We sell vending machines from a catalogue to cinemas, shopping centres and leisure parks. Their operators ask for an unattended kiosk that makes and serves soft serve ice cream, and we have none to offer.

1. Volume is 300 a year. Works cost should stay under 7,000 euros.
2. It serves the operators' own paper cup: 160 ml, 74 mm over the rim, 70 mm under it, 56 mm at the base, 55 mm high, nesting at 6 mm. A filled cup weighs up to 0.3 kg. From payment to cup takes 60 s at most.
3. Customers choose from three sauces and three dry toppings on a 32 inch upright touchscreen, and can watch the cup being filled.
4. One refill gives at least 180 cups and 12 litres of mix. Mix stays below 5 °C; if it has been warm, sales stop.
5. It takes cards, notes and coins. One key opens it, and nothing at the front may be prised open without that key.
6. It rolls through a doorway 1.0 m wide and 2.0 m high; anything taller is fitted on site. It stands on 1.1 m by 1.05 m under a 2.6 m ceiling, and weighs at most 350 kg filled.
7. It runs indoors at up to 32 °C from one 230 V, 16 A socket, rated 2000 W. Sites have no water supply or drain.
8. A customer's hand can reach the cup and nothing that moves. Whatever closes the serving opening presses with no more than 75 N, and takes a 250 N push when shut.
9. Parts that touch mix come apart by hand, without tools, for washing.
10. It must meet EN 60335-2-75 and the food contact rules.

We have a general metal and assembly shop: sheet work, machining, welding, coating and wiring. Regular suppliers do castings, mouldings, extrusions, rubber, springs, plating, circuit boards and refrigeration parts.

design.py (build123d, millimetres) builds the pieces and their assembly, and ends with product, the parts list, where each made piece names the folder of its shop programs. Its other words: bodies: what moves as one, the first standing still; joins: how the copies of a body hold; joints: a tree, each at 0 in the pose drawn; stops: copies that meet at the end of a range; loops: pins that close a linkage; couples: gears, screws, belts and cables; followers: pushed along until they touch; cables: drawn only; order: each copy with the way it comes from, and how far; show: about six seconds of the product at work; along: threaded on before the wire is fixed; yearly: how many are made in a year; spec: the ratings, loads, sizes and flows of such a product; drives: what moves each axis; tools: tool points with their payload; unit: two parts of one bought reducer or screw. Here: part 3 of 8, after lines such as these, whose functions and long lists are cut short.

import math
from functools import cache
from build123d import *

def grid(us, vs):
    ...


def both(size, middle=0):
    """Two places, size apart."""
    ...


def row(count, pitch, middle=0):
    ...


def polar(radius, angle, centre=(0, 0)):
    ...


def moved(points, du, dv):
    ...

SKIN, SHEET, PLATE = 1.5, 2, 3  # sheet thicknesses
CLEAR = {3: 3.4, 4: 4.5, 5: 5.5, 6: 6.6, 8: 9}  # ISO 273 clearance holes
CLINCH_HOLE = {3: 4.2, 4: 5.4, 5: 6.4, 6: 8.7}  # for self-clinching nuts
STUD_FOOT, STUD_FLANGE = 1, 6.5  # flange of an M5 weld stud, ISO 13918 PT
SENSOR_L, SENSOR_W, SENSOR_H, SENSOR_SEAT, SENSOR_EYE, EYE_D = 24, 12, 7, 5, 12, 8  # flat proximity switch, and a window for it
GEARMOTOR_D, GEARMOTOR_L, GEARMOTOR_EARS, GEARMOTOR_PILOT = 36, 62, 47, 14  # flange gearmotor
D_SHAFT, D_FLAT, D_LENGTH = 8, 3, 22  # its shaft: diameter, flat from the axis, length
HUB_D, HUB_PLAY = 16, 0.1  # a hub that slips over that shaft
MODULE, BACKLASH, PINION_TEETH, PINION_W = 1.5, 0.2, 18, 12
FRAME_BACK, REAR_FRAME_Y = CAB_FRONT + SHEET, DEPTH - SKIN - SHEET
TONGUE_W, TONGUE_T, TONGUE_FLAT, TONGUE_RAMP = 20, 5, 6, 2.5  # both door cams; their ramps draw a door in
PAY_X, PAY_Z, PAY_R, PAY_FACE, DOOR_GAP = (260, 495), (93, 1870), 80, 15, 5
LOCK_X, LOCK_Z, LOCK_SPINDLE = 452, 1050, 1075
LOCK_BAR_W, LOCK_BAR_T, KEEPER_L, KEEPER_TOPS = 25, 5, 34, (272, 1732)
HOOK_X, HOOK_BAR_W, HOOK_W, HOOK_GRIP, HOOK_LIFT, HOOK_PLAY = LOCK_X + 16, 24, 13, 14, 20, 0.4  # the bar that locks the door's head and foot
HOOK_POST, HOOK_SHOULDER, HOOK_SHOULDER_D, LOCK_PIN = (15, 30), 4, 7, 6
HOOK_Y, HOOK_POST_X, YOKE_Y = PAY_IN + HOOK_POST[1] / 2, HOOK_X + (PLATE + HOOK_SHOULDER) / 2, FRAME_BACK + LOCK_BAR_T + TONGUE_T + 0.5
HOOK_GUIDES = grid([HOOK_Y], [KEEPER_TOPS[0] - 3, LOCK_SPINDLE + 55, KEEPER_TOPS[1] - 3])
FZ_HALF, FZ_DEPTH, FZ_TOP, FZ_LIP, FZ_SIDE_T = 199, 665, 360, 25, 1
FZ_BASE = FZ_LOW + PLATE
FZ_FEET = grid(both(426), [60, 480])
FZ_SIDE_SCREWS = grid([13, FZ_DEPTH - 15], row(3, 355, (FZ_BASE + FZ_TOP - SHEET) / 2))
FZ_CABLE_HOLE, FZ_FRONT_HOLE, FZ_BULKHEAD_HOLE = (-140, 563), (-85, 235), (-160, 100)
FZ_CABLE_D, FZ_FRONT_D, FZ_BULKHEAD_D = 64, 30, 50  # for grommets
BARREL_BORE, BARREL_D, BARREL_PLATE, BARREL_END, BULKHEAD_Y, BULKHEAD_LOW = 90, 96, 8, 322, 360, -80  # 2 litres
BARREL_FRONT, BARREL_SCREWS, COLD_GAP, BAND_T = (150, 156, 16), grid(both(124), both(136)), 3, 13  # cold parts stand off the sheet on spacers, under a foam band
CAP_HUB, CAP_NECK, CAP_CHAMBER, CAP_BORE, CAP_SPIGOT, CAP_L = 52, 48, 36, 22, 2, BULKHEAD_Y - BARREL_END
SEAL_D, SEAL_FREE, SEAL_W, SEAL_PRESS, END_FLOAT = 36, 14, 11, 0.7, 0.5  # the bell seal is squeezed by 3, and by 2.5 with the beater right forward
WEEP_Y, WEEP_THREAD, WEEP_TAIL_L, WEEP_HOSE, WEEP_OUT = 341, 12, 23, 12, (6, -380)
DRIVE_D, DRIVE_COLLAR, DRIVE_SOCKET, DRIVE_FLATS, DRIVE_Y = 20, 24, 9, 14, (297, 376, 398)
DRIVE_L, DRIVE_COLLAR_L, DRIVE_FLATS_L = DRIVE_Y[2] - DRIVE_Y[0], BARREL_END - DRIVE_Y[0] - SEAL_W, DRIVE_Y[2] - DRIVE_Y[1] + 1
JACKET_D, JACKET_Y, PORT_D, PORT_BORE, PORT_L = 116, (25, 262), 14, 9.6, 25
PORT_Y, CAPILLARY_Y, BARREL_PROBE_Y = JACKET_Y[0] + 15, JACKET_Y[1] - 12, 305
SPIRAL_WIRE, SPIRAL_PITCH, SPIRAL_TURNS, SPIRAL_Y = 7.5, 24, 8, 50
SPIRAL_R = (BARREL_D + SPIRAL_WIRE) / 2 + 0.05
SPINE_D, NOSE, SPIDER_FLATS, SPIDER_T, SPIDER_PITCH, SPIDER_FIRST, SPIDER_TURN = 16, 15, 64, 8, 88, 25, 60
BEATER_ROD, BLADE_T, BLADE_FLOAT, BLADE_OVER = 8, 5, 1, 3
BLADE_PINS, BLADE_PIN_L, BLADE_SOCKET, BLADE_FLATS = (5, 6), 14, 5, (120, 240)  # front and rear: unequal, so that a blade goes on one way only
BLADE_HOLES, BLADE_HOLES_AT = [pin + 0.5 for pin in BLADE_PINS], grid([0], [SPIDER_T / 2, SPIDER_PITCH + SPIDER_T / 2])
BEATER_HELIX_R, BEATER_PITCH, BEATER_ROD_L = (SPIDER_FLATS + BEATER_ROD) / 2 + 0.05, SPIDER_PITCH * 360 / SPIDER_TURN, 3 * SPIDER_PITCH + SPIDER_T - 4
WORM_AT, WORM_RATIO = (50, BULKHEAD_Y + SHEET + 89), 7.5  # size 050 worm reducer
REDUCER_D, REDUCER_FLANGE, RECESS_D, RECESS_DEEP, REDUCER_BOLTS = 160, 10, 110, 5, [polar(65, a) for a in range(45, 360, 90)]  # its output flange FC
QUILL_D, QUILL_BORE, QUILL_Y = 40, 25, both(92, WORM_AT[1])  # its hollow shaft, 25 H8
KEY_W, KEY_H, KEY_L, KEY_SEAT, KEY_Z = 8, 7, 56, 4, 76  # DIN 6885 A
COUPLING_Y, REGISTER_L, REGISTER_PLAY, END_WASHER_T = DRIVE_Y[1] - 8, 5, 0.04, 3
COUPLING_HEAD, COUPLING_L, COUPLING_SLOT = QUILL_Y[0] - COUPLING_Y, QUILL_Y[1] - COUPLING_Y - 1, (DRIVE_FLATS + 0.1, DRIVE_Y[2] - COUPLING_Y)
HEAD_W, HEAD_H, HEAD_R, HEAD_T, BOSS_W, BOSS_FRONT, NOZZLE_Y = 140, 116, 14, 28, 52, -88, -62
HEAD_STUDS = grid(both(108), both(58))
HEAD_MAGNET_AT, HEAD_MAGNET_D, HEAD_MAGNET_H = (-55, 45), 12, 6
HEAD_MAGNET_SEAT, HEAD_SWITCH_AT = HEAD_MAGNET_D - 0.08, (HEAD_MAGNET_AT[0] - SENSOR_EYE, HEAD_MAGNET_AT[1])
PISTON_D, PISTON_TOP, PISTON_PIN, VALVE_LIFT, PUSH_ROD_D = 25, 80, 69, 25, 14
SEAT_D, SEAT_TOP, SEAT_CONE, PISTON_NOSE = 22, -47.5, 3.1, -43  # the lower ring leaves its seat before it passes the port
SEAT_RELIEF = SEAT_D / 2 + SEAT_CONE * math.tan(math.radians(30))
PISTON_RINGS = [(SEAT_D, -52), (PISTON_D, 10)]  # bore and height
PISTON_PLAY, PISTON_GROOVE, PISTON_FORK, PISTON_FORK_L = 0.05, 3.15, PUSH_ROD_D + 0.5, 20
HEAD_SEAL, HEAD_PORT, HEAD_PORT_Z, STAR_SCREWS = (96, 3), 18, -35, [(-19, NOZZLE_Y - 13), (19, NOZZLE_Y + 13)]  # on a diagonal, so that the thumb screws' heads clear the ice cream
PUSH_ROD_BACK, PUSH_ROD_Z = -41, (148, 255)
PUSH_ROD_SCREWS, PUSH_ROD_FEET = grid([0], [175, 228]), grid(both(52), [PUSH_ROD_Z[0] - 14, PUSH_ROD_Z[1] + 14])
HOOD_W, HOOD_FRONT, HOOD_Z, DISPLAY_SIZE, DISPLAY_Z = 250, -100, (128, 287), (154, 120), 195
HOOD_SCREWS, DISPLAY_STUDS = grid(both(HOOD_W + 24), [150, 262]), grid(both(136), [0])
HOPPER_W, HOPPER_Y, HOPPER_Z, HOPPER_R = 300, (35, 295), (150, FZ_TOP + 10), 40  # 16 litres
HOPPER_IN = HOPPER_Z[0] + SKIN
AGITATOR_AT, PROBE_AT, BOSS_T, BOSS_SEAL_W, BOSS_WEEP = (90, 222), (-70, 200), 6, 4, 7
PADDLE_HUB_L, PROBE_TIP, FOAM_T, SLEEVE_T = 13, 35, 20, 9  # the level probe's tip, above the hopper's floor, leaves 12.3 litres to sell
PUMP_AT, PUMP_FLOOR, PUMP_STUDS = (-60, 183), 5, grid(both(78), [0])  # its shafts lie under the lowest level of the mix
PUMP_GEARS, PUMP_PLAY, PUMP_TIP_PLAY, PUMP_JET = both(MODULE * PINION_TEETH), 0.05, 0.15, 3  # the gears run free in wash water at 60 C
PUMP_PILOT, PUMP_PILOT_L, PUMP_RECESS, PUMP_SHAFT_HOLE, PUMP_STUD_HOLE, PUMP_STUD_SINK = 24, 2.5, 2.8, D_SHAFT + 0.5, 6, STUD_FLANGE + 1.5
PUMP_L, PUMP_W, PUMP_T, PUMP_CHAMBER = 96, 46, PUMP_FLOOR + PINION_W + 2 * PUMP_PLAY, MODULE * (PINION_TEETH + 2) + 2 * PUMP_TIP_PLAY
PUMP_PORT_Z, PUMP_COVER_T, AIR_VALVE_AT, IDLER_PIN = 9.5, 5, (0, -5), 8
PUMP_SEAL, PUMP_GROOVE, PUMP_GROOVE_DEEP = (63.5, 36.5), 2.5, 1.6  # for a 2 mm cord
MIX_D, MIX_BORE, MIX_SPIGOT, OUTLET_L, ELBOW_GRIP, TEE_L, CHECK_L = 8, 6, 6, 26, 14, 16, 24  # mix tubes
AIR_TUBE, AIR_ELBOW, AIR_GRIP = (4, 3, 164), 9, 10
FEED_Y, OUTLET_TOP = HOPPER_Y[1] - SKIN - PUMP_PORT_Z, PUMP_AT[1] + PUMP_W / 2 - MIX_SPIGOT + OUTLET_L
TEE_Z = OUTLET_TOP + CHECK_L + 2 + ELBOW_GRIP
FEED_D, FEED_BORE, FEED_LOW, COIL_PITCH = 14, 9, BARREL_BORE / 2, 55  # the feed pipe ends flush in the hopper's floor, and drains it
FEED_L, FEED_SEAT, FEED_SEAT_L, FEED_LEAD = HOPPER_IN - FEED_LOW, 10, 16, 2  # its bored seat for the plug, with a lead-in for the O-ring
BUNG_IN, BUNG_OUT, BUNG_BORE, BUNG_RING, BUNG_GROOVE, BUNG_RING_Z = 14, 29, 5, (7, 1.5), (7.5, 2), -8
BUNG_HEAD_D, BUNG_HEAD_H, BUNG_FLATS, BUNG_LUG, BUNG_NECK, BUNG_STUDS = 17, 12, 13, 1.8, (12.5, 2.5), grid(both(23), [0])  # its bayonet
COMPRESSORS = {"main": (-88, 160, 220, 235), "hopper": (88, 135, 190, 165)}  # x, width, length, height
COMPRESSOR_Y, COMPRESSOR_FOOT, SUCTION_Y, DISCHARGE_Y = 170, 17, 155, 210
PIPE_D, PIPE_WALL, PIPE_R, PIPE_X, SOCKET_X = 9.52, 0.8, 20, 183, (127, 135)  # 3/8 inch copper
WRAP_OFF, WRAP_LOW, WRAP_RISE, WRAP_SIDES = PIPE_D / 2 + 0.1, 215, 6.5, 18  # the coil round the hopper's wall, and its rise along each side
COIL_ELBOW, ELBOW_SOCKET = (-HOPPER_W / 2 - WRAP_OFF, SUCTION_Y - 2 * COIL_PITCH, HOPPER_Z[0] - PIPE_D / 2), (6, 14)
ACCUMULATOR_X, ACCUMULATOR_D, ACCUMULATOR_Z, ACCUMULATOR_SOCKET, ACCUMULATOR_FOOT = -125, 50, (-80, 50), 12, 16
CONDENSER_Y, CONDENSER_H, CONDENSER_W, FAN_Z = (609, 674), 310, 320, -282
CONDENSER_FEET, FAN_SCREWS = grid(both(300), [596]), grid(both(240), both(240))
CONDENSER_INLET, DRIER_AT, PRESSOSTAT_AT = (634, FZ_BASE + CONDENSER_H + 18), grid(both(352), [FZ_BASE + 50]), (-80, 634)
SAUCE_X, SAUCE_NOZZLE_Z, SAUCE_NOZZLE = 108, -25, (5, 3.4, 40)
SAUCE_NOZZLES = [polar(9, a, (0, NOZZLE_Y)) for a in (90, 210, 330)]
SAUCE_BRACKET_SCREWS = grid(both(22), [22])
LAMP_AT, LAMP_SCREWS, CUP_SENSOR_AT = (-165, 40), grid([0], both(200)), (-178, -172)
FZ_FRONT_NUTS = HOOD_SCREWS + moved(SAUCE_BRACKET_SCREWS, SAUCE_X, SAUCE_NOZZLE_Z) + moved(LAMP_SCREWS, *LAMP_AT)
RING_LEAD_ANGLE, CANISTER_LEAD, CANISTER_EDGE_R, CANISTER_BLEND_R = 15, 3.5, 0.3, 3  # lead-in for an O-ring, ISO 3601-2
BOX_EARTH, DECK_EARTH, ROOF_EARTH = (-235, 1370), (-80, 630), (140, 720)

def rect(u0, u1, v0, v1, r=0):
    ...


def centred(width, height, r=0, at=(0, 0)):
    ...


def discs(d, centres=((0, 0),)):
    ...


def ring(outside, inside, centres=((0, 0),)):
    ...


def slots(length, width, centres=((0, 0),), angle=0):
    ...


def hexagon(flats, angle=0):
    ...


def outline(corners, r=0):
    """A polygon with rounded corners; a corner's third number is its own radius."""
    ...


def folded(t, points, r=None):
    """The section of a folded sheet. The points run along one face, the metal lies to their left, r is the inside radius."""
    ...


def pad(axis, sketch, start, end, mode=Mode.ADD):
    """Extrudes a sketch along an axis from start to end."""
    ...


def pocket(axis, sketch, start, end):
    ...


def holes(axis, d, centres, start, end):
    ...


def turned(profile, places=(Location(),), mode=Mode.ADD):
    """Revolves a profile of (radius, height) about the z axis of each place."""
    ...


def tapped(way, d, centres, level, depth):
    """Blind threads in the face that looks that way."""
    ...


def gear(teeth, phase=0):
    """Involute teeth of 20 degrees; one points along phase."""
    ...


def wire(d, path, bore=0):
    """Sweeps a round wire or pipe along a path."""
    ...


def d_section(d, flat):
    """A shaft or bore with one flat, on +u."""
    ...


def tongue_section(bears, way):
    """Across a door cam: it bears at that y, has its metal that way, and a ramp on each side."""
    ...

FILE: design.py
def make_lock_handle():
    """Handle, spindle and cam; the origin is on the spindle. Locked, the cam's pin stands at dead centre, so the hook bar can't be pushed up."""
    bears = FRAME_BACK + LOCK_BAR_T - PAY_FACE
    with BuildPart() as p:
        pad("Y", rect(-9, 9, -74, 24, 3), -10, -4)
        fillet(p.faces().sort_by(Axis.Y)[0].edges(), 1.5)
        pocket("Y", slots(20, 1, grid([0], [-50, 14])), -10, -9)
        pad("Y", discs(13, [(0, -62)]), -11, -10)
        pad("Y", discs(10), -4, bears + TONGUE_T)
        pad("Y", discs(16), 28, 31)
        pad("Z", tongue_section(bears, 1), -34, 9)
        pad("Y", discs(LOCK_PIN, [(0, -HOOK_LIFT)]), bears + TONGUE_T, bears + TONGUE_T + 2 * PLATE)
        pocket("Y", centred(2, 8, at=(0, -62)), -11, -6)
    return p.part


def make_hook_bar():
    """The lock's pin lifts it by the slot in its yoke. Its two ramped hooks draw the door's head and foot in."""
    (front, back), bears, right = both(HOOK_BAR_W, HOOK_Y), FRAME_BACK + LOCK_BAR_T + HOOK_PLAY / 2, HOOK_X + PLATE
    low, left, pin = HOOK_GUIDES[0][1] - HOOK_LIFT - 12, LOCK_X - HOOK_LIFT - 10, LOCK_SPINDLE - HOOK_LIFT
    hook = [(back, 2), (bears, 2), (bears, -6), (bears + 4, -HOOK_GRIP), (bears + HOOK_W, -HOOK_GRIP), (bears + HOOK_W, 22), (back, 22)]
    *hooks, (_, top) = [corner for z in KEEPER_TOPS for corner in moved(hook, 0, z)]
    guide, yoke = HOOK_SHOULDER_D + HOOK_PLAY, LOCK_PIN + HOOK_PLAY
    with BuildPart() as p:
        pad("X", outline([(front, low), (back, low), *hooks, (front, top)], 1.5), HOOK_X, right)
        pad("Z", folded(PLATE, [(right, front), (right, YOKE_Y + PLATE), (left, YOKE_Y + PLATE)]), pin + 12, pin + 42)
        pad("Y", rect(left, LOCK_X + 8, pin - 10, pin + 12), YOKE_Y, YOKE_Y + PLATE)
        pocket("Y", slots(HOOK_LIFT + yoke, yoke, [(LOCK_X - HOOK_LIFT / 2, pin)]), YOKE_Y, YOKE_Y + PLATE)
        pocket("X", slots(HOOK_LIFT + guide, guide, moved(HOOK_GUIDES, 0, -HOOK_LIFT / 2), 90), HOOK_X, right)
    return p.part


@cache
def make_hook_post():
    """Welded into the corner of face and skirt; its shoulder screw guides the hook bar."""
    with BuildPart() as p:
        pad("Z", centred(*HOOK_POST), 0, PAY_X[1] - SKIN - HOOK_POST_X)
        tapped("-Z", 5, [(0, 0)], 0, 10)
    return p.part


# ---------------------------------------------------------------- Freezer: frame

def compressor_feet(which):
    x, width, length, _ = COMPRESSORS[which]
    return grid(both(width - 50, x), both(length + 26, COMPRESSOR_Y))


def hopper_outline(inset=0):
    return rect(*both(HOPPER_W - 2 * inset), HOPPER_Y[0] + inset, HOPPER_Y[1] - inset, HOPPER_R - inset)


def make_freezer_base():
    with BuildPart() as p:
        pad("Z", rect(-FZ_HALF - 26, FZ_HALF + 26, -SHEET, FZ_DEPTH, 6), 0, PLATE)
        pocket("Z", rect(-128, 128, 330, 496, 12), 0, PLATE)
        holes("Z", CLEAR[6], FZ_FEET, 0, PLATE)
        holes("Z", 6, compressor_feet("main") + compressor_feet("hopper") + CONDENSER_FEET, 0, PLATE)
    return p.part


def make_freezer_front():
    with BuildPart() as p:
        pad("Z", folded(SHEET, [(-FZ_HALF, FZ_LIP - SHEET), (-FZ_HALF, -SHEET), (FZ_HALF, -SHEET), (FZ_HALF, FZ_LIP - SHEET)]), FZ_BASE, FZ_TOP - SHEET)
        pocket("Y", head_outline(2), -SHEET, 0)
        holes("Y", CLEAR[5], BARREL_SCREWS + [(ACCUMULATOR_X, 0)], -SHEET, 0)
        holes("Y", FZ_FRONT_D, [FZ_FRONT_HOLE, WEEP_OUT], -SHEET, 0)
        holes("Y", CLINCH_HOLE[5], PUSH_ROD_FEET, -SHEET, 0)
        holes("Y", CLINCH_HOLE[4], FZ_FRONT_NUTS, -SHEET, 0)
        holes("Y", CLINCH_HOLE[3], [CUP_SENSOR_AT], -SHEET, 0)
        holes("X", CLINCH_HOLE[4], FZ_SIDE_SCREWS[:3], -FZ_HALF, FZ_HALF)
    return p.part

@cache
def make_freezer_post():
    """About its middle height; turned over, it stands on the other side."""
    middle = (FZ_BASE + FZ_TOP - SHEET) / 2
    with BuildPart() as p:
        pad("Z", folded(SHEET, [(0, -FZ_LIP), (0, 0), (-FZ_LIP, 0)]), *both(FZ_TOP - SHEET - FZ_BASE))
        holes("X", CLINCH_HOLE[4], [(y - FZ_DEPTH, z - middle) for y, z in FZ_SIDE_SCREWS[3:]], -SHEET, 0)
    return p.part


def make_freezer_deck():
    with BuildPart() as p:
        pad("Z", rect(-FZ_HALF + 5, FZ_HALF - 5, -SHEET, FZ_DEPTH), -SHEET, 0)
        pad("Y", folded(SHEET, [(FZ_HALF, -FZ_LIP), (FZ_HALF, 0), (-FZ_HALF, 0), (-FZ_HALF, -FZ_LIP)]), FZ_LIP, FZ_DEPTH - FZ_LIP - SHEET)
        pocket("Z", hopper_outline(-0.2), -SHEET, 0)
        holes("Z", FZ_CABLE_D, [FZ_CABLE_HOLE], -SHEET, 0)
        holes("Z", 5, [DECK_EARTH], -SHEET, 0)
    return p.part


def make_bulkhead():
    """Carries the cylinder's rear and the reducer."""
    with BuildPart() as p:
        pad("Y", rect(6 - FZ_HALF, FZ_HALF - 6, BULKHEAD_LOW, FZ_TOP - SHEET), 0, SHEET)
        pad("Z", folded(SHEET, [(-FZ_HALF, FZ_LIP), (-FZ_HALF, 0), (FZ_HALF, 0), (FZ_HALF, FZ_LIP)]), BULKHEAD_LOW, FZ_TOP - FZ_LIP - 2)
        holes("Y", RECESS_D + 2, [(0, 0)], 0, SHEET)
        holes("Y", CLEAR[8] + 1, REDUCER_BOLTS, 0, SHEET)
        holes("Y", 70, [(PUMP_AT[0] + PUMP_GEARS[0], PUMP_AT[1])], 0, SHEET)
        holes("Y", FZ_BULKHEAD_D, [FZ_BULKHEAD_HOLE], 0, SHEET)
    return p.part


@cache
def make_freezer_side():
    with BuildPart() as p:
        pad("X", rect(0, FZ_DEPTH, FZ_BASE + 1, FZ_TOP - 2, 3), 0, FZ_SIDE_T)
        holes("X", CLEAR[4], FZ_SIDE_SCREWS, 0, FZ_SIDE_T)
    return p.part


def make_hood():
    left, right = both(HOOD_W)
    with BuildPart() as p:
        section = [(left - 20, -SHEET - SKIN), (left, -SHEET - SKIN), (left, HOOD_FRONT), (right, HOOD_FRONT), (right, -SHEET - SKIN), (right + 20, -SHEET - SKIN)]
        pad("Z", folded(SKIN, section), HOOD_Z[0], HOOD_Z[1] - 4)
        pad("X", folded(SKIN, [(-SHEET - 1, HOOD_Z[1]), (HOOD_FRONT, HOOD_Z[1]), (HOOD_FRONT, HOOD_Z[0])]), left + 4, right - 4)
        pocket("Y", centred(121, 91, 3, (0, DISPLAY_Z)), HOOD_FRONT, HOOD_FRONT + SKIN)
        holes("Y", CLEAR[4], HOOD_SCREWS + moved(DISPLAY_STUDS, 0, DISPLAY_Z), HOOD_FRONT, 0)
    return p.part


def make_display():
    """The freezer's own controller, behind its touch panel."""
    with BuildPart() as p:
        pad("Y", centred(*DISPLAY_SIZE, 4), -4, 0)
        pad("Y", centred(120, 90, 3), 0, 16)
        pad("Y", discs(4, DISPLAY_STUDS), 0, 10)
        pocket("Y", centred(134, 100), -4, -3)
    return p.part


def make_display_glass():
    with BuildPart() as p:
        pad("Y", centred(134, 100), -4, -3)
    return p.part


def make_bay_lamp():
    with BuildPart() as p:
        pad("Y", slots(216, 22, angle=90), -3, 0)
        pad("Z", centred(22, 18, 6, (0, -11)), -90, 90)
        holes("Y", CLEAR[4], LAMP_SCREWS, -3, 0)
    return p.part


# ---------------------------------------------------------------- Freezer: cylinder, beater and head

def head_outline(grow=0):
    return centred(HEAD_W + 2 * grow, HEAD_H + 2 * grow, HEAD_R + grow)


def make_barrel():
    """Honed after welding."""
    with BuildPart() as p:
        pad("Y", ring(BARREL_D, BARREL_BORE), BARREL_PLATE, BARREL_END + CAP_SPIGOT)
        holes("Z", FEED_D, [(0, FEED_Y)], 0, BARREL_D)
    return p.part


def make_barrel_front():
    """The head seals on its raised land; its border stands clear of the freezer's front, so that the sheet stays dry."""
    with BuildPart() as p:
        pad("Y", centred(*BARREL_FRONT), COLD_GAP, BARREL_PLATE)
        pad("Y", head_outline(), 0, COLD_GAP)
        holes("Y", BARREL_BORE, [(0, 0)], 0, BARREL_PLATE)
        holes("Y", 8, HEAD_STUDS, 0, BARREL_PLATE)
        holes("Y", 5, BARREL_SCREWS, 0, BARREL_PLATE)
        tapped("+Y", 3, [HEAD_SWITCH_AT], BARREL_PLATE, 4)
    return p.part


def make_land_seal():
    """A bead of sealant round the land, behind the freezer's front."""
    with BuildPart() as p:
        pad("Y", head_outline(4), 0, COLD_GAP)
        pocket("Y", head_outline(), 0, COLD_GAP)
    return p.part


def cap_profiles():
    """The cap's outside from the rear, and its spigot from the front."""
    rim, hub, neck, spigot, shoulder = BARREL_D / 2, CAP_HUB / 2, CAP_NECK / 2, BARREL_BORE / 2 - 0.25, CAP_L - BARREL_PLATE
    return [(neck, CAP_L), (neck, shoulder), (hub, shoulder), (hub, BARREL_PLATE), (rim, BARREL_PLATE)], [(spigot, 0), (spigot, CAP_SPIGOT), (rim, CAP_SPIGOT)]


def make_barrel_cap():
    """Closes the rear. The beater's seal runs on its flat face; the chamber behind drains a leak, and centres the reducer."""
    (outside, spigot), bore, chamber = cap_profiles(), CAP_BORE / 2, CAP_CHAMBER / 2
    with BuildPart() as p:
        turned([(bore, 0), *spigot, *outside[::-1], (chamber, CAP_L), (chamber, BARREL_PLATE), (bore, BARREL_PLATE)])
        holes("Y", WEEP_THREAD, [(0, WEEP_Y - BARREL_END)], 0, CAP_HUB)
    return p.part


def centring_profile():
    spigot, rim = (CAP_CHAMBER - REGISTER_PLAY) / 2, (RECESS_D - REGISTER_PLAY) / 2
    return [(spigot - 0.5, -REGISTER_L), (spigot, 0.5 - REGISTER_L), (spigot, 0), (rim, 0), (rim, SHEET + RECESS_DEEP - 0.2)]


def make_centring_ring():
    """Its spigot sits in the barrel's cap, and its rim in the recess of the reducer's flange."""
    profile, bore = centring_profile(), CAP_BORE / 2
    with BuildPart() as p:
        turned([(bore, -REGISTER_L), *profile, (bore, profile[-1][1])])
    return p.part


def make_weep_tail():
    thread, barb = WEEP_THREAD / 2, WEEP_HOSE / 2 - 1
    with BuildPart() as p:
        turned([(3.5, -7), (thread, -7), (thread, 0), (8, 0), (8, 5), (barb, 5), (barb, WEEP_TAIL_L), (3.5, WEEP_TAIL_L)])
    return p.part


def make_barrel_flange():
    with BuildPart() as p:
        pad("Y", centred(124, 124, 12), -BARREL_PLATE, 0)
        holes("Y", CAP_NECK + 0.2, [(0, 0)], -BARREL_PLATE, 0)
        holes("Y", 8, REDUCER_BOLTS, -BARREL_PLATE, 0)
    return p.part


def make_jacket():
    """The refrigerant enters low at the rear, boils along the spiral, and leaves on top at the front."""
    with BuildPart() as p:
        pad("Y", ring(JACKET_D, JACKET_D - 2 * SHEET), *JACKET_Y)
        holes("Z", PORT_D, [(0, PORT_Y)], 0, JACKET_D)
        holes("Z", 3, [(0, CAPILLARY_Y)], -JACKET_D, 0)
    return p.part


def make_spiral():
    """Leads refrigerant and oil round and round the barrel."""
    with BuildPart() as p:
        wire(SPIRAL_WIRE, Edge.make_helix(SPIRAL_PITCH, SPIRAL_PITCH * SPIRAL_TURNS, SPIRAL_R))
    return p.part


def barrel_probe_block(mode):
    pad("X", centred(20, 10, 2, (BARREL_PROBE_Y, 0)), -BARREL_D / 2 - 6, 1 - BARREL_D / 2, mode)


def make_barrel_probe():
    """Lies on the barrel behind the jacket, under the foam."""
    with BuildPart() as p:
        barrel_probe_block(Mode.ADD)
        holes("Y", BARREL_D, [(0, 0)], 0, BARREL_END)
    return p.part


def make_barrel_foam():
    """Round the front plate, the jacket and its port, the barrel's rear and the feed pipe."""
    (width, height, corner), (x, z), front = BARREL_FRONT, HEAD_SWITCH_AT, JACKET_Y[0] - PLATE
    with BuildPart() as p:
        pad("Y", centred(width + 2 * BAND_T, height + 2 * BAND_T, corner + BAND_T), 0, front)
        pocket("Y", centred(*BARREL_FRONT), 0, BARREL_PLATE)
        holes("Y", BARREL_D, [(0, 0)], 0, front)
        pocket("Y", rect(x - SENSOR_W / 2, x - SENSOR_W / 2 + SENSOR_L, *both(SENSOR_W, z)), BARREL_PLATE, BARREL_PLATE + SENSOR_H)
        holes("X", 4, [(BARREL_PLATE + SENSOR_H / 2, z)], -width, x)
        pad("Y", ring(JACKET_D + 2 * BAND_T, JACKET_D), front, JACKET_Y[1] + PLATE)
        pad("Y", ring(BARREL_D + 2 * BAND_T, BARREL_D), JACKET_Y[1] + PLATE, BARREL_END + BARREL_PLATE)
        pad("Z", discs(PORT_D + 2 * SLEEVE_T, [(0, PORT_Y)]), JACKET_D / 2 + 2, JACKET_D / 2 - SHEET + PORT_L)
        pad("Z", discs(FEED_D + 20, [(0, FEED_Y)]), BARREL_D / 2 + 2, HOPPER_Z[0] - FOAM_T - 2)
        holes("Z", FEED_D, [(0, FEED_Y)], 0, HOPPER_Z[0])
        holes("Z", PORT_D, [(0, PORT_Y)], 0, JACKET_D)
        holes("Z", 6, [(0, CAPILLARY_Y)], -JACKET_D, 0)
        barrel_probe_block(Mode.SUBTRACT)
        holes("X", 5, [(BARREL_PROBE_Y, 0)], -JACKET_D, 0)
    return p.part


def make_drive_shaft():
    """Its collar backs the rear seal; two flats plug into the coupling."""
    socket, collar, shank = SPINE_D / 2, DRIVE_COLLAR / 2, DRIVE_D / 2
    with BuildPart() as p:
        turned([(socket, 0), (collar, 0), (collar, DRIVE_COLLAR_L), (shank, DRIVE_COLLAR_L), (shank, DRIVE_L - 1), (shank - 1, DRIVE_L), (0, DRIVE_L),
                (0, DRIVE_SOCKET + 0.6 * socket), (socket, DRIVE_SOCKET)])
        for side in (-1, 1):
            pocket("Z", rect(side * DRIVE_FLATS / 2, side * DRIVE_D, -DRIVE_D, DRIVE_D), DRIVE_L - DRIVE_FLATS_L, DRIVE_L)
    return p.part


def make_rear_seal():
    """Stretched onto the shaft, it comes out with the beater; the product's pressure adds to that of its bell."""
    bore, rim, lip = DRIVE_D / 2 - 0.15, SEAL_D / 2, SEAL_W + SEAL_PRESS
    with BuildPart() as p:
        turned([(bore, 0), (bore + 3, 0), (bore + 3, 5), (rim, lip - 1.5), (rim, lip), (rim - 2.5, lip), (bore + 1.5, 7.5), (bore, 7.5)])
    return p.part


def coupling_profiles():
    """The coupling's shank from its end, and the bore in its head from the mouth."""
    shank, bore, deep = (QUILL_BORE - 0.03) / 2, DRIVE_D / 2 + 0.05, DRIVE_Y[1] - COUPLING_Y
    return ([(shank - 1, COUPLING_L), (shank, COUPLING_L - 1), (shank, COUPLING_HEAD), (QUILL_D / 2, COUPLING_HEAD)],
            [(bore + 1, 0), (bore, 1), (bore, deep), (DRIVE_FLATS / 2, deep)])


def key_section():
    return slots(KEY_L, KEY_W, [(0, KEY_Z)], 90)


def make_drive_coupling():
    """Keyed and bolted in the reducer's hollow shaft; its fork turns the beater and takes its thrust."""
    (shank, bore), (slot, deep) = coupling_profiles(), COUPLING_SLOT
    with BuildPart() as p:
        turned([(0, COUPLING_L), *shank, (QUILL_D / 2, 0), *bore[:-1], (0, bore[-1][1])])
        pocket("Z", centred(slot, 2 * QUILL_D), 0, deep)
        pocket("X", key_section(), QUILL_BORE / 2 - KEY_SEAT, QUILL_BORE)
        tapped("+Z", 8, [(0, 0)], COUPLING_L, 18)
    return p.part


def make_drive_key():
    with BuildPart() as p:
        pad("X", key_section(), QUILL_BORE / 2 - KEY_SEAT, QUILL_BORE / 2 - KEY_SEAT + KEY_H)
    return p.part


def make_spine():
    """Its nose runs in the head. It has 1 to spare in the drive shaft's socket, and is welded there last, to a gauge that sets the end float."""
    with BuildPart() as p:
        pad("Z", discs(SPINE_D), -NOSE, DRIVE_Y[0] + DRIVE_SOCKET - 1)
    return p.part


def blade_pin_seats():
    return [Rot(0, 0, a) * Pos(SPIDER_FLATS / 2 - BLADE_SOCKET, 0, SPIDER_T / 2) * Rot(0, 90, 0) for a in BLADE_FLATS]


@cache
def make_spider():
    """Two flats carry the helical rods, and two a blade's pin, which is welded all round."""
    with BuildPart() as p:
        pad("Z", hexagon(SPIDER_FLATS, 30), 0, SPIDER_T)
        holes("Z", SPINE_D + 0.2, [(0, 0)], 0, SPIDER_T)
        holes("Z", 12, [polar(20, a) for a in range(30, 360, 60)], 0, SPIDER_T)
        for d, place in zip(BLADE_PINS, blade_pin_seats()):
            turned([(0, -0.3 * d), (d / 2, 0), (d / 2, BLADE_SOCKET), (0, BLADE_SOCKET)], [place], Mode.SUBTRACT)
    return p.part


@cache
def make_beater_rod():
    with BuildPart() as p:
        wire(BEATER_ROD, Edge.make_helix(BEATER_PITCH, BEATER_ROD_L, BEATER_HELIX_R))
    return p.part


def blade_section():
    flat = SPIDER_FLATS / 2
    return [(flat, -14), (flat + BLADE_T, -14), (flat + BLADE_T, 22), (flat + 0.6, 29.9), (flat, 29.9)]


@cache
def make_blade():
    """It floats on two plain pins, and lifts off for washing. The product presses its bevel out against the bore, which keeps it on."""
    with BuildPart() as p:
        pad("Z", outline(blade_section()), 0, SPIDER_PITCH + SPIDER_T + BLADE_OVER)
        for d, at in zip(BLADE_HOLES, BLADE_HOLES_AT):
            holes("X", d, [at], 0, SPIDER_FLATS)
    return p.part


def make_end_pusher():
    """Two vanes, right-handed like the rods, drive the product to the head's port."""
    with BuildPart() as p:
        pad("Z", centred(68, 26), -SHEET, 0)
        for turn in (0, 180):
            vane = Plane.YZ.offset(12) * folded(SHEET, [(-25, -SHEET - 9), (-16, -SHEET), (0, -SHEET)])
            extrude(Rot(0, 0, turn) * vane, 22, dir=(*polar(1, turn), 0))
        holes("Z", SPINE_D + 0.2, [(0, 0)], -SHEET, 0)
    return p.part


def make_reducer():
    x, y = WORM_AT
    face = BULKHEAD_Y + SHEET
    with BuildPart() as p:
        pad("Y", discs(REDUCER_D), face, face + REDUCER_FLANGE)
        pad("Y", discs(70), face, y)
        pad("Y", rect(-55, 80, -60, 60, 16), y - 43, y + 43)
        pad("Z", discs(60, [WORM_AT]), 0, 80)
        pad("Z", discs(120, [WORM_AT]), 80, 90)
        holes("Y", CLEAR[8], REDUCER_BOLTS, face, face + REDUCER_FLANGE)
        holes("Y", RECESS_D, [(0, 0)], face, face + RECESS_DEEP)
        holes("Y", 56, [(0, 0)], face, y - 43)
        holes("Y", QUILL_D + 0.1, [(0, 0)], *QUILL_Y)
        holes("Y", 82, [(0, 0)], y - 12.1, y + 12.1)
        holes("Z", 19.1, [WORM_AT], -50, 90)
    return p.part


def make_worm_wheel():
    with BuildPart() as p:
        pad("Y", discs(QUILL_D), *QUILL_Y)
        pad("Y", discs(80), *both(24, WORM_AT[1]))
        holes("Y", QUILL_BORE, [(0, 0)], *QUILL_Y)
        pocket("Y", rect(0, QUILL_BORE / 2 + 3.3, *both(KEY_W)), *QUILL_Y)
    return p.part


def make_beater_motor():
    """IEC 80 frame, flange down."""
    with BuildPart() as p:
        turned([(0, 0), (60, 0), (60, 12), (66, 20), (66, 170), (78, 170), (78, 240, 18), (0, 240)])
        for angle in range(0, 180, 20):
            pad("Z", Rot(0, 0, angle) * centred(152, 3), 28, 165)
        pad("X", centred(84, 84, 8, (0, 100)), 60, 112)
        holes("Z", 19.1, [(0, 0)], 0, 200)
        holes("Z", 71, [(0, 0)], 49.9, 140.1)
    return p.part


def make_worm_rotor():
    with BuildPart() as p:
        pad("Z", discs(19), -138, 198)
        pad("Z", discs(70), 50, 140)
    return p.part


def make_head():
    """The floor of its nose bearing keeps the beater back against the rear seal; its magnet closes the head switch."""
    bore, cord = HEAD_SEAL
    with BuildPart() as p:
        pad("Y", head_outline(), -HEAD_T, 0)
        pad("Y", centred(BOSS_W, HEAD_H), BOSS_FRONT, -HEAD_T)
        holes("Y", CLEAR[8], HEAD_STUDS, -HEAD_T, 0)
        pocket("Y", ring(bore + 2 * cord + 1, bore - 1), -0.8 * cord, 0)
        holes("Y", SPINE_D + 0.1, [(0, 0)], -NOSE - END_FLOAT, 0)
        holes("Y", HEAD_MAGNET_SEAT, [HEAD_MAGNET_AT], -HEAD_MAGNET_H, 0)
        holes("Y", HEAD_PORT, [(0, HEAD_PORT_Z)], NOZZLE_Y, 0)
        low, top = both(HEAD_H)
        turned([(0, low), (SEAT_D / 2, low), (SEAT_D / 2, SEAT_TOP), (SEAT_RELIEF, SEAT_TOP + SEAT_CONE), (PISTON_D / 2, SEAT_TOP + SEAT_CONE),
                (PISTON_D / 2, top - SEAT_CONE), (PISTON_D / 2 + SEAT_RELIEF - SEAT_D / 2, top), (0, top)], [Pos(0, NOZZLE_Y, 0)], Mode.SUBTRACT)
        tapped("-Z", 4, STAR_SCREWS, low, 11)
    return p.part


def piston_profile():
    """From the fork's end down, without the grooves."""
    radius, nose, low = PISTON_D / 2 - PISTON_PLAY, SEAT_D / 2 - PISTON_PLAY, -HEAD_H / 2
    return [(radius, PISTON_TOP), (radius, PISTON_NOSE), (nose, PISTON_NOSE), (nose, low + 0.5), (nose - 0.5, low)]


def make_piston():
    """Its fork is open front and back: with the pin out, head and piston slide forward off the push rod."""
    with BuildPart() as p:
        turned([*piston_profile(), (0, -HEAD_H / 2), (0, PISTON_TOP)])
        pocket("Z", centred(PISTON_FORK, 2 * PISTON_D), PISTON_TOP - PISTON_FORK_L, PISTON_TOP)
        for bore, z in PISTON_RINGS:
            pocket("Z", ring(bore, bore - 4), *both(PISTON_GROOVE, z))
        holes("X", 5, [(0, PISTON_PIN)], -PISTON_D, PISTON_D)
    return p.part


def make_star_nozzle():
    with BuildPart() as p:
        pad("Z", centred(BOSS_W, 40, 8), -PLATE, 0)
        pocket("Z", outline([polar(11 if k % 2 else 5.5, 30 * k) for k in range(12)], 0.8), -PLATE, 0)
        holes("Z", CLEAR[4], moved(STAR_SCREWS, 0, -NOZZLE_Y), -PLATE, 0)
    return p.part


@cache
def make_head_stud():
    with BuildPart() as p:
        pad("Z", discs(8), -50, 0)
    return p.part


@cache
def make_star_knob(d, thread):
    with BuildPart() as p:
        pad("Z", discs(d / 2), 0, 0.3 * d)
        pad("Z", discs(d), 0.3 * d, 0.7 * d)
        holes("Z", 0.36 * d, [polar(0.56 * d, a) for a in range(0, 360, 72)], 0.3 * d, 0.7 * d)
        holes("Z", thread, [(0, 0)], 0, 0.62 * d)
    return p.part


def make_push_rod_case():
    low = PISTON_TOP + VALVE_LIFT
    with BuildPart() as p:
        pad("Z", discs(34, [(0, NOZZLE_Y)]), low, 250)
        pad("Z", discs(34, [(32, NOZZLE_Y)]), 160, 250)
        pad("Y", rect(-12, 12, 160, 245), NOZZLE_Y, PUSH_ROD_BACK)
        holes("Z", PUSH_ROD_D + 0.1, [(0, NOZZLE_Y)], low, 200)
        holes("Y", 5, PUSH_ROD_SCREWS, PUSH_ROD_BACK - 9, PUSH_ROD_BACK)
    return p.part


def make_push_rod():
    with BuildPart() as p:
        pad("Z", discs(PUSH_ROD_D, [(0, NOZZLE_Y)]), PISTON_TOP - PISTON_FORK_L + 0.1, 200 - VALVE_LIFT)
        holes("X", 5.1, [(NOZZLE_Y, PISTON_PIN)], -PUSH_ROD_D, PUSH_ROD_D)
    return p.part


def make_push_rod_bracket():
    low, top = PUSH_ROD_Z
    with BuildPart() as p:
        section = [(-2 * SHEET, top + 22), (-2 * SHEET, top), (PUSH_ROD_BACK, top), (PUSH_ROD_BACK, low), (-2 * SHEET, low), (-2 * SHEET, low - 22)]
        pad("X", folded(SHEET, section), -36, 36)
        holes("Y", CLEAR[5], PUSH_ROD_SCREWS + PUSH_ROD_FEET, PUSH_ROD_BACK, 0)
    return p.part


def make_nozzle_bracket():
    with BuildPart() as p:
        pad("X", folded(SHEET, [(NOZZLE_Y - 16, 0), (-SHEET, 0), (-SHEET, 32)]), -20, 20)
        holes("Z", SAUCE_NOZZLE[0] + 0.2, SAUCE_NOZZLES, 0, SHEET)
        holes("Y", CLEAR[4], SAUCE_BRACKET_SCREWS, -2 * SHEET, 0)
    return p.part


# ---------------------------------------------------------------- Freezer: hopper and mix pump

def make_hopper_wall():
    left, right = both(HOPPER_W)
    front, back = HOPPER_Y
    shaft = (PUMP_AT[0] + PUMP_GEARS[0], PUMP_AT[1])
    with BuildPart() as p:
        pad("Z", folded(SKIN, [(0.1, front), (right, front), (right, back), (left, back), (left, front), (-0.1, front)], HOPPER_R - SKIN), HOPPER_IN, HOPPER_Z[1])
        holes("Y", PUMP_PILOT + 0.2, [shaft], back - SKIN, back)
    return p.part


def make_hopper_floor():
    with BuildPart() as p:
        pad("Z", hopper_outline(), 0, SKIN)
        holes("Z", D_SHAFT + 1, [AGITATOR_AT], 0, SKIN)
        holes("Z", FEED_D + 0.2, [(0, FEED_Y)], 0, SKIN)
        holes("Z", 10, [PROBE_AT], 0, SKIN)
    return p.part


def hopper_foam_block(mode):
    pad("Z", rect(*both(HOPPER_W + 2 * FOAM_T), HOPPER_Y[0] - FOAM_T, HOPPER_Y[1] + FOAM_T, 30), HOPPER_Z[0] - FOAM_T - 2, FZ_TOP - 4, mode)


def make_hopper_foam():
    """Round the wall and under the floor, with room for coils, motors, probe, capillary and feed pipe."""
    low, floor, (x, y, z), inlet = HOPPER_Z[0] - FOAM_T - 2, HOPPER_Z[0], COIL_ELBOW, wall_coil_route()[-1]
    with BuildPart() as p:
        hopper_foam_block(Mode.ADD)
        pocket("Z", hopper_outline(), floor, FZ_TOP - 4)
        pocket("Z", hopper_outline(-PIPE_D - 0.5), WRAP_LOW - 6, inlet[2] + 6)
        pocket("Z", rect(x - 7, x + 25, y - 7, y + 50), z - 7, WRAP_LOW + 8)
        pocket("Y", slots(76, 42, [(PUMP_AT[0] + PUMP_GEARS[0], PUMP_AT[1])]), HOPPER_Y[1] - 5, HOPPER_Y[1] + FOAM_T)
        pocket("Z", rect(-132, 132, y - 6, SUCTION_Y + 6), floor - PIPE_D - 0.5, floor)
        pocket("Z", rect(132, HOPPER_W, *both(PIPE_D + 0.5, SUCTION_Y)), floor - PIPE_D - 2, floor)
        holes("X", 6, [inlet[1:]], inlet[0], HOPPER_W)
        for d, at in ((70, AGITATOR_AT), (24, PROBE_AT), (FEED_D, (0, FEED_Y))):
            holes("Z", d, [at], low, floor)
    return p.part


def make_hopper_lid():
    x, y = HOPPER_W / 2 + 2.5, (HOPPER_Y[1] - HOPPER_Y[0]) / 2 + 2.5
    with BuildPart() as p:
        pad("Y", folded(SKIN, [(x, -8), (x, SKIN), (-x, SKIN), (-x, -8)]), 4 - y, y - 4)
        pad("X", folded(SKIN, [(y, -8), (y, SKIN), (-y, SKIN), (-y, -8)]), 4 - x, x - 4)
        holes("Z", CLEAR[5], [(0, 0)], 0, SKIN)
    return p.part


@cache
def make_motor_boss():
    """Welded on the hopper; it holds a lip seal and a gearmotor's pilot, and a channel between them lets a leak out."""
    with BuildPart() as p:
        pad("Z", slots(GEARMOTOR_EARS + 16, 36), 0, BOSS_T)
        holes("Z", GEARMOTOR_PILOT, [(0, 0)], 0, BOSS_T)
        holes("Z", 4, grid(both(GEARMOTOR_EARS), [0]), 0, BOSS_T)
        pocket("Z", centred(BOSS_WEEP, 40), 0, BOSS_T - BOSS_SEAL_W)
    return p.part


def make_pump_boss():
    """Its pilot passes through the hopper's wall, where it is fused flush, and centres the pump on the bore that holds seal and motor."""
    with BuildPart() as p:
        add(make_motor_boss())
        pad("Z", ring(PUMP_PILOT - REGISTER_PLAY, GEARMOTOR_PILOT), BOSS_T, BOSS_T + SKIN + PUMP_PILOT_L)
    return p.part


def make_agitator_hub():
    """Drops over the shaft's flat, and lifts off for washing."""
    with BuildPart() as p:
        pad("Z", discs(HUB_D), 0, PADDLE_HUB_L)
        pocket("Z", d_section(D_SHAFT + 2 * HUB_PLAY, D_FLAT + HUB_PLAY), 0, PADDLE_HUB_L)
    return p.part


def make_paddle():
    with BuildPart() as p:
        pad("Y", folded(SKIN, [(-44, 22), (-44, 0), (44, 0), (44, 22)]), -10, 10)
        pad("Z", centred(20, 88, 4), 0, SKIN)
    return p.part


def make_level_probe():
    with BuildPart() as p:
        turned([(0, -18), (7, -18), (7, 0), (5, 0), (5, 14), (2.5, 16), (2.5, SKIN + PROBE_TIP, 2), (0, SKIN + PROBE_TIP)])
    return p.part


def pump_seal_band(width):
    with BuildSketch() as s:
        SlotOverall(PUMP_SEAL[0] + width, PUMP_SEAL[1] + width)
        SlotOverall(PUMP_SEAL[0] - width, PUMP_SEAL[1] - width, mode=Mode.SUBTRACT)
    return s.sketch


def make_pump_body():
    """Mix comes up the narrow jet, whose suction draws the air in, and leaves by the upper port. The boss's pilot locates it; the studs only clamp and clock it."""
    recess = PUMP_PILOT / 2
    with BuildPart() as p:
        pad("Z", slots(PUMP_L, PUMP_W), 0, PUMP_T)
        holes("Z", PUMP_CHAMBER, grid(PUMP_GEARS, [0]), PUMP_FLOOR, PUMP_T)
        holes("Z", PUMP_SHAFT_HOLE, [(PUMP_GEARS[0], 0)], 0, PUMP_FLOOR)
        turned([(0, 0), (recess + math.tan(math.radians(30)), 0), (recess, 1), (recess, PUMP_RECESS), (0, PUMP_RECESS)], [Pos(PUMP_GEARS[0], 0)], Mode.SUBTRACT)
        holes("Z", IDLER_PIN - 0.03, [(PUMP_GEARS[1], 0)], 0, PUMP_FLOOR)
        holes("Z", PUMP_STUD_HOLE, PUMP_STUDS, 0, PUMP_T)
        holes("Z", PUMP_STUD_SINK, PUMP_STUDS, 0, 2 * STUD_FOOT)
        holes("Y", MIX_D, [(0, PUMP_PORT_Z)], 0, PUMP_W / 2)
        holes("Y", PUMP_JET, [(0, PUMP_PORT_Z)], -PUMP_W / 2, 0)
        pocket("Z", pump_seal_band(PUMP_GROOVE), PUMP_T - PUMP_GROOVE_DEEP, PUMP_T)
    return p.part


def make_pump_seal():
    """An O-ring as it lies in the body's groove."""
    with BuildPart() as p:
        path = slots(*PUMP_SEAL).wire()
        sweep(Plane(path @ 0, z_dir=path % 0) * discs(2), path)
    return p.part


def make_pump_cover():
    with BuildPart() as p:
        pad("Z", slots(PUMP_L, PUMP_W), 0, PUMP_COVER_T)
        holes("Z", CLEAR[5], PUMP_STUDS, 0, PUMP_COVER_T)
        holes("Z", 5, [AIR_VALVE_AT], 0, PUMP_COVER_T)
    return p.part


def make_air_elbow():
    """Its tube leaves along y."""
    with BuildPart() as p:
        turned([(0, -4.5), (2.5, -4.5), (2.5, 0), (5, 0), (5, AIR_ELBOW + 6), (0, AIR_ELBOW + 6)])
        pad("Y", discs(9, [(0, AIR_ELBOW)]), 0, AIR_ELBOW + AIR_GRIP)
        holes("Z", 2, [(0, 0)], -4.5, AIR_ELBOW + 2)
        holes("Y", 1.8, [(0, AIR_ELBOW)], 0, AIR_ELBOW)
        holes("Y", AIR_TUBE[0], [(0, AIR_ELBOW)], AIR_ELBOW, AIR_ELBOW + AIR_GRIP)
    return p.part


def make_air_valve():
    """Above the mix, on a tube that ends at z = 0; it meters the air that the pump whips in."""
    grip = AIR_TUBE[0] / 2
    with BuildPart() as p:
        turned([(grip, -AIR_GRIP), (5, -AIR_GRIP), (5, 9), (2, 9), (2, 12), (4, 12), (4, 16), (0.8, 16), (0.8, 0), (grip, 0)])
    return p.part


def make_outlet_tee():
    """Grips a stem that ends at z = 0, and the relief valve above; the hose leaves along x."""
    with BuildPart() as p:
        pad("Z", discs(15), -ELBOW_GRIP, TEE_L + ELBOW_GRIP)
        pad("X", discs(14, [(0, TEE_L / 2)]), 0, 20)
        holes("Z", MIX_D, [(0, 0)], -ELBOW_GRIP, 0)
        holes("Z", MIX_D, [(0, 0)], TEE_L, TEE_L + ELBOW_GRIP)
        holes("Z", MIX_BORE, [(0, 0)], 0, TEE_L)
        holes("X", MIX_BORE - 0.5, [(0, TEE_L / 2)], 0, 20)
    return p.part

def make_relief_valve():
    """On the barrel's side of the check valve: it spills the pump's surplus, and any rise in the barrel, back into the hopper."""
    stem, bore = MIX_D / 2, MIX_BORE / 2
    with BuildPart() as p:
        turned([(bore, 0), (stem, 0), (stem, ELBOW_GRIP + 2), (8, ELBOW_GRIP + 2), (8, 48, 2), (0, 48), (0, 30), (bore, 30)])
        holes("X", 5, [(0, 25)], -8, 8)
    return p.part


def make_feed_coupler():
    """Grips a stem that ends at z = 0, and swivels on it; the hose comes in from above."""
    with BuildPart() as p:
        pad("Z", ring(15, MIX_BORE), -ELBOW_GRIP, CHECK_L)
        holes("Z", MIX_D, [(0, 0)], -ELBOW_GRIP, 0)
    return p.part


def make_check_valve():
    """Grips a tube that ends at z = 0; its own stem carries the tee."""
    with BuildPart() as p:
        add(make_feed_coupler())
        pad("Z", ring(MIX_D, MIX_BORE), CHECK_L, TEE_Z - OUTLET_TOP)
    return p.part


def feed_seat_profile():
    """The feed pipe's inside, from its mouth: lead-in, seat, and a cone that lets the mix run off."""
    seat, bore = FEED_SEAT / 2, FEED_BORE / 2
    return [(seat + FEED_LEAD * math.tan(math.radians(RING_LEAD_ANGLE)), 0), (seat, FEED_LEAD), (seat, FEED_SEAT_L), (bore, FEED_SEAT_L + seat - bore)]


def make_feed_pipe():
    """Its mouth, at z = 0, closes the plug's ring gently and leads it into the seat."""
    with BuildPart() as p:
        turned([*feed_seat_profile(), (FEED_BORE / 2, FEED_L), (FEED_D / 2, FEED_L), (FEED_D / 2, 0)])
    return p.part


def feed_plug_profiles():
    """The feed plug's stem from above, and its spigot from below."""
    stem, collar, spigot = MIX_D / 2, BUNG_HEAD_D / 2, FEED_SEAT / 2 - 0.1
    return ([(stem - 0.5, BUNG_OUT), (stem, BUNG_OUT - 0.5), (stem, BUNG_HEAD_H), (collar, BUNG_HEAD_H)], [(spigot - 0.5, -BUNG_IN), (spigot, 1 - BUNG_IN), (spigot, 0), (collar, 0)])


def make_feed_plug():
    """Its two lugs lock under the studs on the hopper's floor. Turned a quarter and pulled, it lets mix or wash water run off through barrel and draw valve."""
    (stem, spigot), (root, width), (neck, neck_h) = feed_plug_profiles(), BUNG_GROOVE, BUNG_NECK
    with BuildPart() as p:
        turned([(BUNG_BORE / 2, BUNG_OUT), *stem, *spigot[::-1], (BUNG_BORE / 2, -BUNG_IN)])
        pocket("Z", ring(FEED_D, root), *both(width, BUNG_RING_Z))
        pocket("Z", ring(2 * BUNG_HEAD_D, neck), BUNG_LUG, BUNG_LUG + neck_h)
        for side in (-1, 1):
            pocket("Z", rect(*both(BUNG_HEAD_D), side * BUNG_FLATS / 2, side * BUNG_HEAD_D), 0, BUNG_HEAD_H)
    return p.part


def make_pump_idler():
    with BuildPart() as p:
        pad("Z", gear(PINION_TEETH), 0, PINION_W)
        holes("Z", IDLER_PIN + 0.1, [(0, 0)], 0, PINION_W)
    return p.part


@cache
def make_pin(d, length):
    """ISO 2338."""
    with BuildPart() as p:
        pad("Z", discs(d), 0, length)
        chamfer(p.edges().filter_by(GeomType.CIRCLE), d / 10)
    return p.part


@cache
def make_knurled_nut():
    """DIN 466 M5."""
    with BuildPart() as p:
        turned([(2.5, 0), (5, 0), (5, 6.5), (10, 6.5), (10, 11.5), (2.5, 11.5)])
    return p.part


# ---------------------------------------------------------------- Freezer: refrigeration

def socket_height(which):
    return FZ_BASE + COMPRESSORS[which][3] + 32


def pipe_socket(side, y, z, root):
    """An elbow that rises from root and opens sideways."""
    pad("Z", discs(14, [(side * (SOCKET_X[0] - 12), y)]), root, z)
    pad("X", discs(15, [(y, z)]), side * (SOCKET_X[0] - 20), side * SOCKET_X[1])
    holes("X", PIPE_D + 0.1, [(y, z)], side * (SOCKET_X[0] - 4), side * SOCKET_X[1])


def make_compressor(which):
    x, width, length, height = COMPRESSORS[which]
    low = FZ_BASE + COMPRESSOR_FOOT
    at = (x, COMPRESSOR_Y)
    with BuildPart() as p:
        pad("Z", slots(length, width, [at], 90), low - 2, low + height - 6)
        fillet(p.faces().sort_by(Axis.Z)[-1].edges(), 0.3 * width)
        pad("Z", slots(length + 6, width + 6, [at], 90), low + 0.5 * height, low + 0.5 * height + 8)
        pad("Z", centred(width - 26, length + 50, 12, at), low - 3, low)
        pad("Z", discs(22, compressor_feet(which)), FZ_BASE, low - 1)
        pad("Y", centred(50, 60, 5, (x, low + 50)), COMPRESSOR_Y, COMPRESSOR_Y + length / 2 + 32)
        holes("Z", CLEAR[6], compressor_feet(which), FZ_BASE, low)
        for y in (SUCTION_Y, DISCHARGE_Y):
            pipe_socket(math.copysign(1, x), y, socket_height(which), low + height - 40)
    return p.part


def make_condenser():
    """Two circuits in one block of fins."""
    front, back = CONDENSER_Y
    top = FZ_BASE + CONDENSER_H
    with BuildPart() as p:
        pad("Y", rect(*both(CONDENSER_W), FZ_BASE, top), front, back)
        with BuildSketch(mode=Mode.PRIVATE) as gaps:
            with Locations(*grid(row(22, 10), [FAN_Z])):
                Rectangle(7, CONDENSER_H - 30)
        pocket("Y", gaps.sketch, front, back)
        pad("Z", rect(*both(CONDENSER_W), front - 24, front + 1), FZ_BASE, FZ_BASE + PLATE)
        holes("Z", CLEAR[6], CONDENSER_FEET, FZ_BASE, FZ_BASE + PLATE)
        holes("Y", 5, moved(FAN_SCREWS, 0, FAN_Z), front, front + 10)
        for side, (x, z) in zip((-1, 1), DRIER_AT):
            pipe_socket(side, *CONDENSER_INLET, top - 2)
            pad("Y", rect(side * 150, x + side * 8, z - 8, z + 8, 4), front, front + 24)
        holes("Y", 8.1, DRIER_AT, front, front + 12)
        holes("Z", 6.1, [PRESSOSTAT_AT], top - 8, top)
    return p.part


@cache
def make_drier():
    with BuildPart() as p:
        turned([(0, -8), (4, -8), (4, 10), (12, 22), (12, 86), (3, 100), (3, 110), (0, 110)])
    return p.part


def make_pressure_switch():
    with BuildPart() as p:
        turned([(0, -8), (3, -8), (3, 14), (11, 18), (11, 48, 3), (0, 48)])
    return p.part


def make_fan_frame():
    with BuildPart() as p:
        pad("Z", centred(270, 270, 10), 0, 3)
        pad("Z", discs(258), 3, 65)
        holes("Z", 252, [(0, 0)], 0, 65)
        holes("Z", CLEAR[5], FAN_SCREWS, 0, 3)
        for angle in (45, 135):
            pad("Z", Rot(0, 0, angle) * centred(254, 8), 60, 65)
        for d in range(110, 250, 20):
            pad("Z", ring(d + 2, d - 2), 62, 65)
        pad("Z", discs(90), 50, 65)
        holes("Z", 10.1, [(0, 0)], 50, 62)
    return p.part


def make_fan_rotor():
    with BuildPart() as p:
        pad("Z", discs(92), 12, 49.8)
        pad("Z", discs(10), 49.8, 61.8)
        for angle in range(0, 360, 72):
            blade = Plane.YZ.offset(30) * outline([(-30, 14), (30, 44), (30, 46), (-30, 16)])
            extrude(Rot(0, 0, angle) * blade, 90, dir=(*polar(1, angle), 0))
    return p.part


def accumulator_profile():
    (low, top), radius = ACCUMULATOR_Z, ACCUMULATOR_D / 2
    return [(0, low), (6, low), (6, low + 10), (radius, low + 20, 8), (radius, top - 20, 8), (6, top - 10), (6, top), (0, top)]


def make_accumulator():
    """Holds liquid back from the compressor; its standpipe has a hole that returns the oil."""
    (low, top), foot = ACCUMULATOR_Z, COLD_GAP - PORT_Y
    with BuildPart() as p:
        turned(accumulator_profile())
        pad("Y", discs(ACCUMULATOR_FOOT), foot, 0)
        holes("Y", 5, [(0, 0)], foot, foot + 10)
        for start in (low, top - ACCUMULATOR_SOCKET):
            holes("Z", PIPE_D + 0.1, [(0, 0)], start, start + ACCUMULATOR_SOCKET)
    return p.part


def make_accumulator_foam():
    """A slit jacket, sprung on from the side after brazing and glued shut."""
    with BuildPart() as p:
        pad("Z", discs(ACCUMULATOR_D + 2 * SLEEVE_T), *ACCUMULATOR_Z)
        pad("Y", discs(ACCUMULATOR_FOOT + 2 * SLEEVE_T), -PORT_Y, 0)
        turned(accumulator_profile(), mode=Mode.SUBTRACT)
        holes("Y", ACCUMULATOR_FOOT, [(0, 0)], -PORT_Y, 0)
    return p.part


def make_coil_elbow():
    """Its sockets open along x and z."""
    floor, mouth = ELBOW_SOCKET
    with BuildLine() as path:
        FilletPolyline((mouth, 0, 0), (0, 0, 0), (0, 0, mouth), radius=floor)
    with BuildPart() as p:
        wire(PIPE_D + 2 * PIPE_WALL, path.wire(), PIPE_D - 2 * PIPE_WALL)
        for axis in "XZ":
            holes(axis, PIPE_D + 0.1, [(0, 0)], floor, mouth)
    return p.part


def wall_coil_route():
    """From the elbow up and round the hopper, to the capillary on its back."""
    (x, y, z), (front, back) = COIL_ELBOW, HOPPER_Y
    corners = [(x, front - WRAP_OFF), (x, back + WRAP_OFF), (-x, back + WRAP_OFF), (-x, front - WRAP_OFF)]
    turns = [(*corners[k % 4], WRAP_LOW + k * WRAP_RISE) for k in range(1, WRAP_SIDES)]
    return [(x, y, z + ELBOW_SOCKET[0]), (x, y, WRAP_LOW), *turns, (HOPPER_W / 2 - HOPPER_R, back + WRAP_OFF, WRAP_LOW + WRAP_SIDES * WRAP_RISE)]
